Visit note: maker of oil-filled pad-mounted transformers

The customer needs a 200 A transformer bushing well with an integral flange. It takes the primary lead through the tank's front plate and accepts a screwed-in load-break insert. Volume is 100,000 a year.

**Electrical.** 15.2 kV to ground, 125 kV impulse, 40 kV for a minute, discharge extinction at 19 kV. 200 A continuous with at most 1 W lost in the conductor; 10 kA for 0.17 s. At least 50 mm through oil from bare live metal to the tank. Outer surfaces near the cable must be earthed.

**Tank.** Plate up to 5 mm thick, with a 65 mm hole. Three welded 3/8 in studs on a 111 mm circle, each up to 0.5 mm out of place, with weld beads up to 15 mm across and 3 mm high. The nitrile ring gasket is 63.5 by 77 by 3.2 mm, about 60 Shore A, and needs 25 to 40 % squeeze. Oil reaches 90 °C; tanks are evacuated before filling.

**Insert side, to IEEE 386.** Socket 43.4 mm across at the mouth and 73 mm deep; pedestal about 25 mm across, 53 mm below the mouth; 3/8-16 thread standing 14 mm above it. Collar 67.2 mm across, clear for 22 mm from the mouth for a conductive cuff up to 75 mm across. Inserts go in at 14 N m; the conductor must not turn at 20 N m. Pulling off an elbow loads it with 890 N outward.

**Lead side.** A 3/8-16 thread for a 3 mm lug, two washers and two full nuts.

**Size.** Within a 150 mm circle, no more than 100 mm into the tank, under 400 g as shipped. A hold-down bail with 4 mm hooks must catch on any side.

**Shipping.** Socket and lead thread arrive clean; whatever protects them comes off by hand with 5 to 50 N.

We are a plastics moulder with a small metal shop. Moulds should open in a straight line.

**Design reasoning**

**What loads the well**

Three loads matter. The gasket pushes on the flange for the transformer's whole life. Its face is π/4 × (77² − 63.5²) = 1,490 mm²; at an assumed 3.6 MPa for this rubber and squeeze, that is 5.4 kN, or 1.8 kN at each tank stud. The insert twists the conductor with up to 20 N m, and an elbow pulls it outward with 890 N. Hot oil makes the first load the hardest, because plastic creeps.

All heights below count from the gasket face, positive toward the oil.

**A thin cup instead of a thick plug**

The socket is fixed, and so is the 65 mm hole. Filling the space between them would give a wall of nearly 11 mm at the gasket face, which cools slowly and forms voids, and a void under voltage discharges. I use a cup about 3.5 mm thick there, with twelve ribs about 2 mm thick reaching out to 63.5 mm. They centre the cup in the hole. Six rise as gussets to the boss round the conductor; the other six carry ejector posts.

The same thinking cores out the collar. A ring pocket, open to the oil and divided by the ribs, runs between cup and collar to within 4 mm of the mouth. It leaves a collar wall of about 4 mm and puts roughly 5 mm of oil outside the cup. Evacuating the tank lets oil fill it.

For the plastic, cast epoxy insulates well but holds each mould through a long cure, a poor fit with 100,000 a year. High-temperature nylon moulds quickly but takes up more water. I choose PPS with 40 % glass: it stands hot oil and moulds thin ribs.

**A flange that carries load only toward three studs**

A round flange reaching 67 mm from the axis would cover about 14,100 mm². A triangle with cut corners covers about 8,700 mm² and still reaches all three studs. A solid one 19.2 mm deep would take some twenty times as long to cool as a 4 mm wall, since time goes with thickness squared. So it is hollow: a 4 mm plate, 2.7 mm skirts, and four webs to each corner, 3 mm at the free edge and 3.5 mm at the plate. Two thick webs could carry the same load, but would risk sinks in the gasket face above them.

Open slots, 11.1 mm at the nut seat, leave a 9.5 mm stud about 0.8 mm each way across the slot. Recesses clear the weld beads.

A tank nut at 8 N m pulls about 8 / (0.2 × 0.0095) = 4.2 kN, far more than the gasket's share. Without stops, squeeze would depend on the fitter. Rims 2.1 mm high land on the tank wall and set it: (3.2 − 2.1) / 3.2 = 34 %, or an estimated 28 to 31 % once the corners bend. A ring 63.5 mm across centres the gasket.

Six notches 9 mm deep are cored from the gasket side. Below the plate they break into the hollow and leave windows about 5 mm square for the bail's hooks, without side cores.

**One copper conductor, held and sealed separately**

Brass is stronger and turns better, but has over three times copper's resistance. The 3/8 in threads are the narrow places, so I use ETP copper, tinned. The threads and the 14 mm shank add up to about 22 µΩ hot; 200² × 22 µΩ = 0.9 W. Brass would miss the 1 W limit.

Holding and sealing get separate lengths:

- **Torque:** a 12 mm knurl on the 14 mm shank. Mean shear in the plastic is 2 × 20,000 / (π × 14² × 12) = 5.4 MPa.
- **Pull:** a rounded 22 mm anchor beyond a 17 mm barrel. Its projected ring is 153 mm², so 890 N gives 5.8 MPa.
- **Oil:** three turns of heat-curing nitrile-phenolic film, 12 mm wide, on the smooth barrel.

Plastic moulded straight onto copper can part from it as the two expand differently, and oil creeps along the gap. The rubbery film follows that movement. It ends 10.5 mm short of the knurl. The 17 mm barrel also keeps the pedestal wall near 4 mm; a 14 mm one would leave about 5.5 mm.

The socket-side shoulder stands 0.3 mm proud of the pedestal, so the insert seats on copper. Behind each thread a 7.7 mm relief lets the mating thread run up to the shoulder. The lead thread is 24.5 mm from shoulder to tip, enough for lug, washers and two full nuts.

**Earthing the outside**

A metal shell would need fitting and sealing to the plastic. A sprayed conductive coat follows collar and flange instead, ending 5.3 mm short of the mouth under the insert's cuff. The gasket seat is masked. Tank paint may insulate the rims, so a 0.5 mm tinned brass strap joins the coat to one tank stud. A stainless tapping screw and curved spring washer hold it to a coated boss, and the tank nut clamps its fork. Two flange webs stop it turning. At the screw hole it has (11.8 − 3.4) × 0.5 = 4.2 mm², for charging current only.

**Keeping dirt out**

A polyethylene cap grips the collar, and a soft TPE sleeve stretches over the lead thread. Screw-on caps would take longer to fit and remove.

**How the pieces are made**

The stud is cold-formed with rolled threads; shoulders and reliefs are turned, the knurl comes last, then tin. The body is injection moulded round it in a three-plate mould that clamps the stud between its two shoulders. This asks for straight pull, 0.6 to 1° of draft, and a parting line clear of gasket face and socket. Three gates on the boss fill the plastic round the conductor first. The strap comes from a progressive die and both caps are moulded. Film, washer and screw are bought.

**Order of assembly**

1. Degrease the stud and wind on the film.
2. Warm it, load the mould and inject the body.
3. Mask, spray and stove the coat, which also finishes the film's cure.
4. Screw on the strap.
5. Test every well for leaks, withstand voltage and discharge.
6. Fit the two caps and pack the fitting rule.

**Check against the brief**

- **Loss, 1 W:** met, 0.9 W.
- **Fault current:** heating met by calculation, as the thread's 45 mm² root warms by about 55 K, to some 150 °C, and tin melts at 232 °C; forces to be tested.
- **Clearance, 50 mm:** met. From bare copper to the edge of a 5 mm plate, with the cup pushed to one side, is about 59 mm; a lug reaching sideways over the plate still leaves 54 mm.
- **15.2 kV duty, impulse, one-minute and discharge levels:** to be tested.
- **Outer surfaces earthed:** to be tested; coat and strap provide the path.
- **Gasket squeeze, 25 to 40 %:** met at nominal thickness; 34 %, or an estimated 28 to 31 % with the corners bent. At 28 % the gap is 2.3 mm, so a gasket under 2.3 / 0.75 = 3.07 mm falls short. The buyer must state its tolerance, and the rims be set to suit.
- **Tank hole, studs and beads:** met; 63.5 mm in 65 mm, with recesses 16.6 mm wide and 4.1 mm below the tank wall.
- **Hot oil and vacuum filling:** sealing and creep to be tested.
- **Socket:** nominal sizes met: mouth 43.4 mm, depth 73 mm, pedestal 24.9 mm across and 52.9 mm down, thread 14 mm above it. The standard's toleranced profile must be checked before tools are cut.
- **Collar:** met; 67.2 mm at the middle of its working length, 67.0 to 67.4 mm with draft. Webs starting 22 mm from the mouth would leave only 19 mm clear, as their root radius takes 3 mm. They start at 25 mm, so 25 − 3 = 22 mm is clear.
- **20 N m without turning:** to be tested; the plastic's mean stress is low, but the copper may yield.
- **890 N pull:** stresses are low; to be tested hot.
- **Lead thread:** met; lug, narrow washers and nuts take 3 + 2 × 1.7 + 2 × 8.3 = 23 mm of 24.5 mm.
- **Size:** met; a 136 mm circle and 84 mm into the tank.
- **Mass, 400 g:** met, about 355 g.
- **Bail hooks:** met, two 5 mm windows on each side for 4 mm hooks.
- **Caps, 5 to 50 N:** to be tested, as is clean arrival, since the dust cap has three vent gaps.
- **100,000 a year:** the processes suit it; cycle times are to be tested.

The standard's thread is the weakest point in copper. I estimate 0.55 of yield at 14 N m and 0.79 at 20 N m, so inserts need a torque-limiting tool. Tension and twist reach about 300 MPa at 20 N m, so this counts on a yield near 380 MPa; hard ETP copper often has only 300 MPa. Formed studs must prove it before release, or a stronger copper be found that keeps within 1 W. The flange has little margin too: about 42 MPa standing at the webs' necks against an estimated lasting limit of 47 MPa. Drawing a corner in hot could crack its web roots, at an estimated 150 MPa against a strength of 115 MPa. That could spill hot oil near live parts, so each well ships with a fitting rule: tank cold, and the three nuts tightened in turn by small steps, so that no corner bears much more than its third of the gasket's load. The rule doesn't remove the hazard, which stays open until thicker webs or larger root radii keep a corner drawn in alone below 115 MPa. A harder or wider gasket would overload the flange, and first mouldings need a hot creep test with the real one. Short knit lines remain in the collar's outer wall, which holds back oil; a filling study must keep them off the web roots. A broken stud means replacing the whole well with the oil lowered.

design.py (build123d, millimetres) builds the pieces and their assembly, and ends with product, the parts list, where each made piece names the folder of its shop programs. Its other words: bodies: what moves as one, the first standing still; joins: how the copies of a body hold; joints: a tree, each at 0 in the pose drawn; holds_by: the pair that keeps a setting, or hand, or load; flexible: thin and springy; stops: copies that meet at the end of a range; order: each copy with the way it comes from, and how far; show: about six seconds of the product at work; stands: false if it is held, hung or bolted down; mounted: what a wall, door or bench holds; comes_out: pulls right out; part_of: the larger machine; in_place: wound, tied or threaded where it sits; yearly: how many are made in a year; spec: the ratings, loads, sizes and flows of such a product; tools: tool points with their payload.

FILE: design.py
"""200 A, 25 kV class transformer bushing well with integral flange, as shipped with its caps on."""
from math import radians, tan

from build123d import *


# Heights count from the gasket face, toward the oil.
DRAFT, FINE_DRAFT, FILLET = 1, 0.6, 1.5
SLOPE, FINE_SLOPE = tan(radians(DRAFT)), tan(radians(FINE_DRAFT))
PROFILE = Plane.XZ.rotated((0, 0, 105))  # between two ribs

MOUTH_Z, COLLAR_R, COLLAR_LENGTH, COLLAR_ROUND, CUFF_R, CUFF_ROUND = -34.5, 33.6, 22, 3, 39, 2
MOUTH_R, SOCKET_END_R, SOCKET_DEPTH = 21.7, 19.8, 73
PEDESTAL_Z, PEDESTAL_R, PEDESTAL_ROUND = MOUTH_Z + 52.9, 12.8, 2.5
THREAD_D, PITCH = 9.525, 25.4 / 16  # 3/8-16 UNC-2A

# Cup; its ribs centre it in the 65 mm pad-mount tank hole, and its ring centres the gasket
RING_R, RING_WALL, RING_Z = 31.75, 2, 2.8
CUP_FOOT_R, CUP_R, CUP_Z, CUP_ROUND = 25, 23.3, 41, 8
POCKET_Z = MOUTH_Z + 4  # the oil pockets core out the collar
NECK_R, NECK_Z, NECK_ROUND = 10, 44.5, 6
BOSS_R, BOSS_Z = 9.5, 60.3
RIBS, RIB_Z, RIB_FALL, RIB_ROUND = 12, 55.3, 0.3, 15.5
RIB_ROOT, RIB_EDGE = 2.2, 1  # wedge section, at the height of the crown
GUSSET_R = 13.5
POST_R, POST_D, PIP_D, PIP_HEIGHT = 17.7, 3.5, 2, 0.7

# Flange, for three 3/8 in tank studs on 111
CORNERS = (90, 210, 330)
SIDE_R, FLANGE_DEPTH, PLATE, SKIRT = 42, 19.2, 4, 2.7
TIP_TOP_R, TIP_R, TIP_LAND = 61, 67, 2.5
BOLT_R, SLOT_W = 55.5, 11.1
RECESS_R, RECESS_DEPTH = 8.3, 2
RIM_R, RIM_Z, RIM_END_R = 10.8, 2.1, 59.5  # squeezes the transformer's 3.2 gasket by about 30%
NOTCH_W, NOTCH_DEPTH, NOTCH_ANGLE = 1.8, 1.6, 45
WINDOW_W, WINDOW_DEPTH, WINDOW_PITCH = 5, 9, 55.5
SEAT_R, WEB, WEB_PITCH = 9.3, 3, 15
CORNER_WEB_PITCHES, WEB_ROOT, WEB_FLARE = (2 * SEAT_R - WEB, 29.5), 1.8, 3.5

# Earthing: a semiconducting coat on collar and flange, and a strap at the rear slot
SHIELD_Z = MOUTH_Z + 5.3  # the coat's edge, under the insert's cuff
EARTH_R, EARTH_Z, EARTH_BOSS_D, PILOT_D = 41.3, -12, 6.6, 2.5
STRAP_T, STRAP_W, STRAP_BEND, STRAP_CORNER = 0.5, 11.8, 0.6, 1.5
FOOT_R, LEG_R, FORK_ROOT_R, FORK_END_R, FORK_W, FORK_ROUND = 38.2, 44.85, 47, 65, 20, 3
SCREW_D, SCREW_LENGTH, SCREW_HOLE_D = 2.9, 9.5, 3.4
WASHER_D, WASHER_BORE, WASHER_T = 6, 3.2, 0.4

# Stud
STUD_D, SHOULDER_Z, STUD_TOP_Z, CHAMFER = 14, 61.5, 86, 1
CONTACT_Z, STUD_TIP_Z = PEDESTAL_Z - 0.3, PEDESTAL_Z - 14  # the insert seats on copper
RELIEF_D, RUN_OUT, RUN_OUT_ROUND = 7.7, 3.2, 0.5  # under the 7.8 bore of a mating thread, which so reaches the shoulder
EDGE_BREAK = 0.2
THREAD_ZS = ((STUD_TIP_Z, CONTACT_Z - RUN_OUT), (STUD_TOP_Z, SHOULDER_Z + RUN_OUT))
ANCHOR_D, ANCHOR_ZS, ANCHOR_ROUND, ANCHOR_ROOT = 22, (39, 43), 1.5, 0.8
BARREL_D, BARREL_CONE_ZS = 17, (20, 22.5)  # smooth seat of the seal; it keeps the pedestal's wall near the cup's thickness
KNURL_ZS = (47, 59)  # bare diamond knurl between anchor and lead shoulder, drawn plain
SLEEVE_Z, SLEEVE_LENGTH, SLEEVE_T = 24.5, 12, 0.3

# Caps
CAP_WALL, CAP_HEIGHT, CAP_PLAY, CAP_GRIP, CAP_BEAD_Z = 0.9, 14.5, 0.15, 0.42, 10
CAP_SEAT_R, CAP_SEAT_Z, CAP_ARCS, CAP_VENT_ANGLE = 26, 3.3, 3, 6
PROTECTOR_D, PROTECTOR_LENGTH, PROTECTOR_ROUND = 12.5, 25.8, 3
PROTECTOR_END, PROTECTOR_BORE, PROTECTOR_MOUTH = 1.1, 8.9, 10
LIFT = CAP_SEAT_Z - MOUTH_Z


def outline(*corners):
    """A face through corners (x, y), rounded where a corner is (x, y, radius)."""
    with BuildSketch(mode=Mode.PRIVATE) as sketch:
        with BuildLine():
            Polyline([c[:2] for c in corners], close=True)
        make_face()
        for x, y, radius in (c for c in corners if len(c) == 3):
            fillet(sketch.vertices().sort_by_distance((x, y))[0], radius)
    return sketch.sketch


def bail_windows():
    """Six notches that break through the skirt into the hollow flange, for the hooks of a bail."""
    with BuildPart(mode=Mode.PRIVATE) as windows:
        with BuildSketch():
            with PolarLocations(SIDE_R, 3, CORNERS[0] + 60), GridLocations(0, WINDOW_PITCH, 1, 2):
                Rectangle(2 * SKIRT + 1.2, WINDOW_W + WINDOW_DEPTH * SLOPE)
        extrude(amount=-WINDOW_DEPTH, taper=DRAFT)
    return windows.part


def stop_rim():
    """The notched rim round a slot: it lands on the tank wall and limits the gasket's squeeze."""
    with BuildPart(mode=Mode.PRIVATE) as rim:
        with BuildSketch() as plan:
            with Locations((RIM_R, 0)):
                SlotCenterToCenter(2 * RIM_R, 2 * RIM_R)
                SlotCenterToCenter(2 * RIM_R, 2 * RECESS_R, mode=Mode.SUBTRACT)
            split(bisect_by=Plane.YZ.offset(RIM_END_R - BOLT_R), keep=Keep.BOTTOM)
            fillet(plan.vertices().group_by(Axis.X)[-1], 1)
        extrude(amount=RIM_Z, taper=DRAFT)
        with BuildSketch(Plane.XY.offset(RIM_Z)):
            with PolarLocations(RECESS_R, 2, 180 - NOTCH_ANGLE, 2 * NOTCH_ANGLE, endpoint=True):
                Rectangle(RECESS_R, NOTCH_W)
        extrude(amount=-NOTCH_DEPTH, taper=DRAFT, mode=Mode.SUBTRACT)
    return rim.part


def flange():
    """The triangular flange; its flat top is the seat of the tank's gasket."""
    run = 20  # of each slot, out past its corner
    cuff_z = MOUTH_Z + COLLAR_LENGTH + COLLAR_ROUND
    slots = PolarLocations(BOLT_R + run / 2, 3, CORNERS[0]).locations
    with BuildPart(mode=Mode.PRIVATE) as part:
        with BuildSketch(Plane.XY.offset(-FLANGE_DEPTH)):
            RegularPolygon(SIDE_R + FLANGE_DEPTH * SLOPE, 3, major_radius=False, rotation=CORNERS[0])
        extrude(amount=FLANGE_DEPTH, taper=DRAFT)
        # Hollow underside with a nut seat round each slot
        with BuildSketch(Plane.XY.offset(-FLANGE_DEPTH)) as hollow:
            skirt = RegularPolygon(SIDE_R - SKIRT + FLANGE_DEPTH * SLOPE, 3, major_radius=False, rotation=CORNERS[0])
            with Locations(slots):
                SlotCenterToCenter(run, 2 * SEAT_R, mode=Mode.SUBTRACT)
            # Four webs carry the gasket's load to each corner, and flare into the collar
            for pitch in CORNER_WEB_PITCHES:
                with PolarLocations(TIP_R, 3, CORNERS[0]), GridLocations(0, pitch, 1, 2):
                    Rectangle(TIP_R - CUP_FOOT_R, WEB, align=(Align.MAX, Align.CENTER), mode=Mode.SUBTRACT)
            Circle(COLLAR_R - 0.2, mode=Mode.SUBTRACT)
            fillet([v for v in hollow.vertices() if skirt.wire().distance_to(v) < 0.01], 1)
            roots = hollow.vertices().filter_by(lambda v: Vector(v).length < COLLAR_R)
            inner = [v for slot in slots for v in roots.sort_by_distance(slot.position)[:2]]
            for root in roots:
                fillet(hollow.vertices().sort_by_distance(root)[0], WEB_FLARE if root in inner else WEB_ROOT)
        extrude(amount=FLANGE_DEPTH - PLATE, taper=DRAFT, mode=Mode.SUBTRACT)
        # Webs from the collar to the skirt
        with BuildSketch(Plane.XY.offset(-PLATE)):
            with PolarLocations(SIDE_R - 1, 3, CORNERS[0] + 60), GridLocations(0, WEB_PITCH, 1, 2):
                Rectangle(SIDE_R - CUP_FOOT_R, WEB, align=(Align.MAX, Align.CENTER))
        extrude(amount=PLATE - FLANGE_DEPTH + 1, taper=DRAFT)
        # The webs are cut back for the insert's cuff, and run into the collar with a radius
        with BuildSketch(PROFILE):
            add(outline((0, -FLANGE_DEPTH), (CUFF_R, -FLANGE_DEPTH), (CUFF_R - (cuff_z + FLANGE_DEPTH) * SLOPE, cuff_z, CUFF_ROUND),
                        (COLLAR_R - 0.1, cuff_z, COLLAR_ROUND), (COLLAR_R - 0.1, cuff_z - PLATE), (0, cuff_z - PLATE)))
        revolve(mode=Mode.SUBTRACT)
        Hole(RING_R - 1)
        # Open slots, each with a recess for the tank stud's weld
        for width, depth in ((SLOT_W + 2 * FLANGE_DEPTH * SLOPE, FLANGE_DEPTH), (2 * RECESS_R, RECESS_DEPTH)):
            with BuildSketch(), Locations(slots):
                SlotCenterToCenter(run, width)
            extrude(amount=-depth, taper=DRAFT, mode=Mode.SUBTRACT)
        # Sloping corners
        for angle in CORNERS:
            with BuildSketch(Plane.XZ.rotated((0, 0, angle))):
                add(outline((TIP_TOP_R, 0), (TIP_R - TIP_LAND * SLOPE, TIP_LAND - FLANGE_DEPTH),
                            (TIP_R, -FLANGE_DEPTH), (TIP_R + run, -FLANGE_DEPTH), (TIP_R + run, 0)))
            extrude(amount=run, both=True, mode=Mode.SUBTRACT)
        add(bail_windows(), mode=Mode.SUBTRACT)
        rim = stop_rim()
        with PolarLocations(BOLT_R, 3, CORNERS[0]):
            add(rim)
        # Boss for the ground strap's screw
        with BuildSketch(Plane.XY.offset(-PLATE)), Locations((0, EARTH_R)):
            Circle(EARTH_BOSS_D / 2)
        extrude(amount=EARTH_Z + PLATE, taper=DRAFT)
        with BuildSketch(Plane.XY.offset(EARTH_Z)), Locations((0, EARTH_R)):
            Circle(PILOT_D / 2)
        extrude(amount=SCREW_LENGTH + 0.3, mode=Mode.SUBTRACT)
    return part.part


def ribs(first, *crown):
    """Every other rib, from the angle first: drafted blades, trimmed to a turned outline that ends in crown."""
    with BuildPart(mode=Mode.PRIVATE) as blade:
        for z in (POCKET_Z - 1, BOSS_Z):
            root, tip = (t / 2 + (RIB_Z - z) * FINE_SLOPE for t in (RIB_ROOT, RIB_EDGE))
            with BuildSketch(Plane.XY.offset(z)):
                Polygon((BOSS_R - 1, -root), (RING_R + 1, -tip), (RING_R + 1, tip), (BOSS_R - 1, root), align=None)
        loft(ruled=True)
    with BuildPart(mode=Mode.PRIVATE) as part:
        with PolarLocations(0, RIBS // 2, first):
            add(blade.part)
        with BuildSketch(PROFILE):
            add(outline((0, MOUTH_Z), (RING_R, MOUTH_Z), (RING_R, 0),
                        (RING_R - (RIB_Z - RIB_FALL) * FINE_SLOPE, RIB_Z - RIB_FALL, RIB_ROUND), *crown))
        revolve(mode=Mode.INTERSECT)
    return part.part


def socket():
    """The room for the insert: taper, round-bottomed groove and pedestal"""
    bottom, round_r = MOUTH_Z + SOCKET_DEPTH, (SOCKET_END_R - PEDESTAL_R) / 2
    with BuildPart(mode=Mode.PRIVATE) as room:
        with BuildSketch(Plane.XZ):
            add(outline((0, MOUTH_Z - 1), (MOUTH_R + 3, MOUTH_Z - 1), (MOUTH_R + 3, MOUTH_Z), (MOUTH_R, MOUTH_Z, 1),
                        (SOCKET_END_R, bottom, round_r), (PEDESTAL_R, bottom, round_r),
                        (PEDESTAL_R - (bottom - PEDESTAL_Z) * SLOPE, PEDESTAL_Z, PEDESTAL_ROUND), (0, PEDESTAL_Z)))
        revolve()
    return room.part


def moulding():
    """The body with the stud's room filled."""
    plate, room = flange(), socket()
    plain_ribs = ribs(0, (GUSSET_R, RIB_Z), (0, RIB_Z))
    gusset_ribs = ribs(360 / RIBS, (GUSSET_R, RIB_Z), (BOSS_R + 0.2, BOSS_Z - 0.3), (0, BOSS_Z - 0.3))
    bore, mouth_r = RING_R - RING_WALL, COLLAR_R - COLLAR_LENGTH / 2 * FINE_SLOPE
    collar = [(0, MOUTH_Z), (mouth_r, MOUTH_Z, COLLAR_ROUND), (mouth_r - (MOUTH_Z + PLATE) * FINE_SLOPE, -PLATE, FILLET),
              (COLLAR_R + 2 * FILLET, -PLATE), (RING_R, -1)]
    ring = [(RING_R, 0), (RING_R - RING_Z * FINE_SLOPE, RING_Z), (bore, RING_Z)]
    oil_pocket = [(bore - (RING_Z - POCKET_Z) * FINE_SLOPE, POCKET_Z, FILLET), (CUP_FOOT_R, POCKET_Z, FILLET)]
    cup = [(CUP_R, CUP_Z, CUP_ROUND), (NECK_R + 0.5, NECK_Z, NECK_ROUND), (NECK_R, RIB_Z)]
    boss = [(BOSS_R + (BOSS_Z - RIB_Z) * SLOPE, RIB_Z), (BOSS_R, BOSS_Z), (0, BOSS_Z)]
    with BuildPart(mode=Mode.PRIVATE) as part:
        with BuildSketch(PROFILE):
            add(outline(*collar, *ring, *oil_pocket, *cup, *boss))
        revolve()
        add([plain_ribs, gusset_ribs])
        # Ejector posts on the plain ribs
        for d, foot, top in ((POST_D + 0.3, CUP_Z - 3, RIB_Z), (PIP_D, RIB_Z, RIB_Z + PIP_HEIGHT)):
            with BuildSketch(Plane.XY.offset(foot)), PolarLocations(POST_R, RIBS // 2):
                Circle(d / 2)
            extrude(amount=top - foot, taper=DRAFT)
        add(plate)
        add(room, mode=Mode.SUBTRACT)
    return part.part


def make_body():
    solid, inserts = moulding(), [make_stud(), make_seal_sleeve()]
    with BuildPart() as body:
        add(solid)
        add(inserts, mode=Mode.SUBTRACT)
    return body.part


def make_stud():
    """The conductor. In the moulding its barrel carries the seal, its rounded anchor the pull and its knurl the torque."""
    r, crest, neck, barrel = STUD_D / 2, THREAD_D / 2, RELIEF_D / 2, BARREL_D / 2
    low, high = ANCHOR_ZS

    def threaded_end(tip, shoulder, way):
        return [(0, tip), (crest - CHAMFER, tip), (crest, tip + way * CHAMFER), (crest, shoulder - way * RUN_OUT),
                (neck, shoulder - way * (RUN_OUT - crest + neck)), (neck, shoulder, RUN_OUT_ROUND),
                (r - EDGE_BREAK, shoulder), (r, shoulder + way * EDGE_BREAK)]

    anchor = [(r, BARREL_CONE_ZS[0], ANCHOR_ROOT), (barrel, BARREL_CONE_ZS[1], ANCHOR_ROOT), (barrel, low, ANCHOR_ROOT),
              (ANCHOR_D / 2, low, ANCHOR_ROUND), (ANCHOR_D / 2, high, ANCHOR_ROUND), (r, high, ANCHOR_ROOT)]
    with BuildPart() as stud:
        with BuildSketch(Plane.XZ):
            add(outline(*threaded_end(STUD_TIP_Z, CONTACT_Z, 1), *anchor, *reversed(threaded_end(STUD_TOP_Z, SHOULDER_Z, -1))))
        revolve()
    return stud.part


def make_seal_sleeve():
    """Three turns of rubbery thermosetting film. Moulding and stoving cure it to both copper and body."""
    with BuildPart() as sleeve:
        with BuildSketch(Plane.XY.offset(SLEEVE_Z)):
            Circle(BARREL_D / 2 + SLEEVE_T)
            Circle(BARREL_D / 2, mode=Mode.SUBTRACT)
        extrude(amount=SLEEVE_LENGTH)
    return sleeve.part


def make_ground_strap():
    """Joins the shield coat to the rear tank stud, whose nut clamps the fork; two webs keep its leg from turning."""
    t, seat, inner, outer = STRAP_T, -FLANGE_DEPTH, STRAP_BEND, STRAP_BEND + STRAP_T
    with BuildPart() as strap:
        with BuildSketch(Plane.YZ):
            add(outline((FOOT_R, EARTH_Z), (LEG_R + t, EARTH_Z, outer), (LEG_R + t, seat, inner),
                        (FORK_ROOT_R, seat), (FORK_ROOT_R, seat - t), (LEG_R, seat - t, outer),
                        (LEG_R, EARTH_Z - t, inner), (FOOT_R, EARTH_Z - t)))
        extrude(amount=STRAP_W / 2, both=True)
        with BuildSketch(Plane.XY.offset(seat)) as fork:
            with Locations((0, FORK_ROOT_R)):
                Rectangle(FORK_W, FORK_END_R - FORK_ROOT_R, align=(Align.CENTER, Align.MIN))
            fillet(fork.vertices().group_by(Axis.Y)[0], FORK_ROUND)
            chamfer(fork.vertices().group_by(Axis.Y)[-1], STRAP_CORNER)
            SlotCenterPoint((0, FORK_END_R), (0, BOLT_R), SLOT_W, mode=Mode.SUBTRACT)
        extrude(amount=-t)
        chamfer(strap.edges().filter_by(Axis.Z).group_by(Axis.Y)[0], STRAP_CORNER)
        with Locations((0, EARTH_R, EARTH_Z)):
            Hole(SCREW_HOLE_D / 2)
    return strap.part


def make_dust_cap():
    bore, bead, lean = COLLAR_R + CAP_PLAY, COLLAR_R - CAP_GRIP, CAP_HEIGHT * FINE_SLOPE
    with BuildPart() as cap:
        with BuildSketch(PROFILE):
            add(outline((0, 0), (bore + CAP_WALL - lean, 0, 1), (bore + CAP_WALL, CAP_HEIGHT), (bore, CAP_HEIGHT),
                        (bore - lean, CAP_WALL, 0.5), (0, CAP_WALL)))
        revolve()
        # A bead grips the collar and a lip seats on the mouth; gaps in both let the socket's air out
        with BuildSketch(PROFILE.rotated((0, 0, CAP_VENT_ANGLE / 2))):
            add(outline((bore + 0.1, CAP_BEAD_Z + 3), (bead, CAP_BEAD_Z, 3), (bore + 0.1, CAP_BEAD_Z - 3)))
            with Locations((CAP_SEAT_R, CAP_WALL)):
                Trapezoid(CAP_WALL, CAP_SEAT_Z - CAP_WALL, 90 - DRAFT, align=(Align.CENTER, Align.MIN))
        arc = revolve(revolution_arc=360 / CAP_ARCS - CAP_VENT_ANGLE, mode=Mode.PRIVATE)
        with PolarLocations(0, CAP_ARCS):
            add(arc)
    return cap.part


def make_thread_protector():
    r, bore, depth = PROTECTOR_D / 2, PROTECTOR_BORE / 2, PROTECTOR_LENGTH - PROTECTOR_END
    with BuildPart() as protector:
        # Behind a lead-in, the soft bore stretches over the thread's crests; air leaves along the thread
        with BuildSketch(PROFILE):
            add(outline((PROTECTOR_MOUTH / 2, 0), (r, 0), (r - PROTECTOR_LENGTH * FINE_SLOPE, PROTECTOR_LENGTH, PROTECTOR_ROUND),
                        (0, PROTECTOR_LENGTH), (0, depth), (bore - (depth - RUN_OUT) / 2 * FINE_SLOPE, depth, FILLET),
                        (bore + (depth - RUN_OUT) / 2 * FINE_SLOPE, RUN_OUT)))
        revolve()
    return protector.part


def make_spring_washer():
    """DIN 137 A curved washer, 0.8 high when free, pressed flat."""
    with BuildPart() as washer:
        with BuildSketch():
            Circle(WASHER_D / 2)
            Circle(WASHER_BORE / 2, mode=Mode.SUBTRACT)
        extrude(amount=WASHER_T)
    return washer.part


def make_screw():
    """Pan-head tapping screw, drawn without its point"""
    head_d, head_height = 5.5, 2.4
    with BuildPart() as screw:
        Cylinder(head_d / 2, head_height, align=(Align.CENTER, Align.CENTER, Align.MIN))
        fillet(screw.edges().sort_by(Axis.Z)[-1], 1)
        with BuildSketch(Plane.XY.offset(head_height)):
            Rectangle(3, 0.7)
            Rectangle(0.7, 3)
        extrude(amount=-1.4, mode=Mode.SUBTRACT)
        Cylinder(SCREW_D / 2, SCREW_LENGTH, align=(Align.CENTER, Align.CENTER, Align.MAX))
    return screw.part


if __name__ == "__main__":
    well = Location((0, 0, LIFT))
    assembly = Compound(children=[
        well * make_body(),  # Body-1
        well * make_stud(),  # Stud-1
        well * make_seal_sleeve(),  # Seal sleeve-1
        well * make_ground_strap(),  # Ground strap-1
        well * Location((0, EARTH_R, EARTH_Z - STRAP_T - WASHER_T)) * make_spring_washer(),  # Spring washer-1
        well * Location((0, EARTH_R, EARTH_Z - STRAP_T - WASHER_T), (180, 0, 0)) * make_screw(),  # Screw-1
        Location((0, 0, 0)) * make_dust_cap(),  # Dust cap-1
        well * Location((0, 0, SHOULDER_Z)) * make_thread_protector(),  # Thread protector-1
    ])

product = {
    "name": "Transformer bushing well, 200 A",
    "yearly": 100000,
    "pieces": {
        "Body": {"folder": "body", "material": "PPS-GF40", "finish": "#424244 plastic"},
        "Stud": {"folder": "stud", "material": "copper ETP", "finish": "tin",
                 "threads": [{"male": True, "d": THREAD_D, "pitch": PITCH, "from": [0, 0, a], "to": [0, 0, b]}
                             for a, b in THREAD_ZS]},
        "Seal sleeve": {"bought": "heat-curing nitrile-phenolic bonding film 12 x 0.1, for oil to 150 C", "material": "rubber NBR",
                        "finish": "amber plastic", "grams": 0.2},
        "Ground strap": {"folder": "ground_strap", "material": "brass C260", "finish": "tin"},
        "Spring washer": {"bought": "curved spring washer DIN 137 A3", "material": "stainless spring steel 301",
                          "finish": "stainless steel", "grams": 0.06},
        "Screw": {"bought": f"TAPPING {SCREW_D}x{SCREW_LENGTH}", "material": "stainless steel 304", "finish": "stainless steel"},
        "Dust cap": {"folder": "dust_cap", "material": "LDPE", "finish": "#b80f32 plastic", "flexible": True},
        "Thread protector": {"folder": "thread_protector", "material": "TPE", "finish": "#b80f32 rubber"},
    },
    "bodies": {"well": ["Body-1"], "dust cap": ["Dust cap-1"], "protector": ["Thread protector-1"]},
    "joins": [["Seal sleeve-1", "Stud-1", "glue"], ["Body-1", "Stud-1", "overmould"], ["Body-1", "Seal sleeve-1", "overmould"]],
    # Nothing moves in service: the joints are the two shipping caps being pulled off
    "joints": [
        {"name": "uncap socket", "type": "slide", "on": "well", "moves": "dust cap", "at": [0, 0, 0], "axis": [0, 0, -1],
         "range": [0, 30], "comes_out": True, "holds_by": ["Dust cap-1", "Body-1"]},
        {"name": "uncap stud", "type": "slide", "on": "well", "moves": "protector", "at": [0, 0, LIFT + SHOULDER_Z], "axis": [0, 0, 1],
         "range": [0, 35], "comes_out": True, "holds_by": ["Thread protector-1", "Stud-1"]},
    ],
    "stops": [{"joint": "uncap socket", "at": 0, "between": ["Dust cap-1", "Body-1"]},
              {"joint": "uncap stud", "at": 0, "between": ["Thread protector-1", "Stud-1"]}],
    "order": [
        {"put": ["Stud-1"]},
        {"put": ["Seal sleeve-1"], "in_place": "wound"},
        {"put": ["Body-1"], "from": [0, 0, 1], "travel": 125},  # not slid on: moulded round stud and sleeve
        {"put": ["Ground strap-1"], "from": [0, 0, -1], "travel": 30},
        {"put": ["Spring washer-1"], "from": [0, 0, -1], "travel": 30},
        {"put": ["Screw-1"], "from": [0, 0, -1], "travel": 35},
        {"put": ["Dust cap-1"], "from": [0, 0, -1], "travel": 20},
        {"put": ["Thread protector-1"], "from": [0, 0, 1], "travel": 30},
    ],
    "show": [{"move": {"uncap stud": 35}, "seconds": 1.5}, {"move": {"uncap socket": 30}, "seconds": 2},
             {"move": {"uncap stud": 0, "uncap socket": 0}, "seconds": 2.5}],
    "stands": False,
    "mounted": ["Body-1"],
    "part_of": "oil-filled pad-mounted transformer",
    "spec": {
        "mates": [["Body-1", "bushing well", [0, 0, LIFT], [0, 0, 1]], ["Stud-1", "3/8-16"]],
        "swap": {"pull": [0, 0, -1], "grip": "Body-1", "release": "three tank nuts and the winding lead's nut", "live": False, "tools": True},
        "volts": 15200, "amps": 200, "hz": 60, "ka": 10, "bil_kv": 125, "watts_lost": 0.9, "cooling": "ONAN",  # volts to earth
        "grams": 355,
        "loads": [{"on": "Stud-1", "newtons": 890, "way": [0, 0, -1]}],  # pulling an elbow off the insert
    },
}
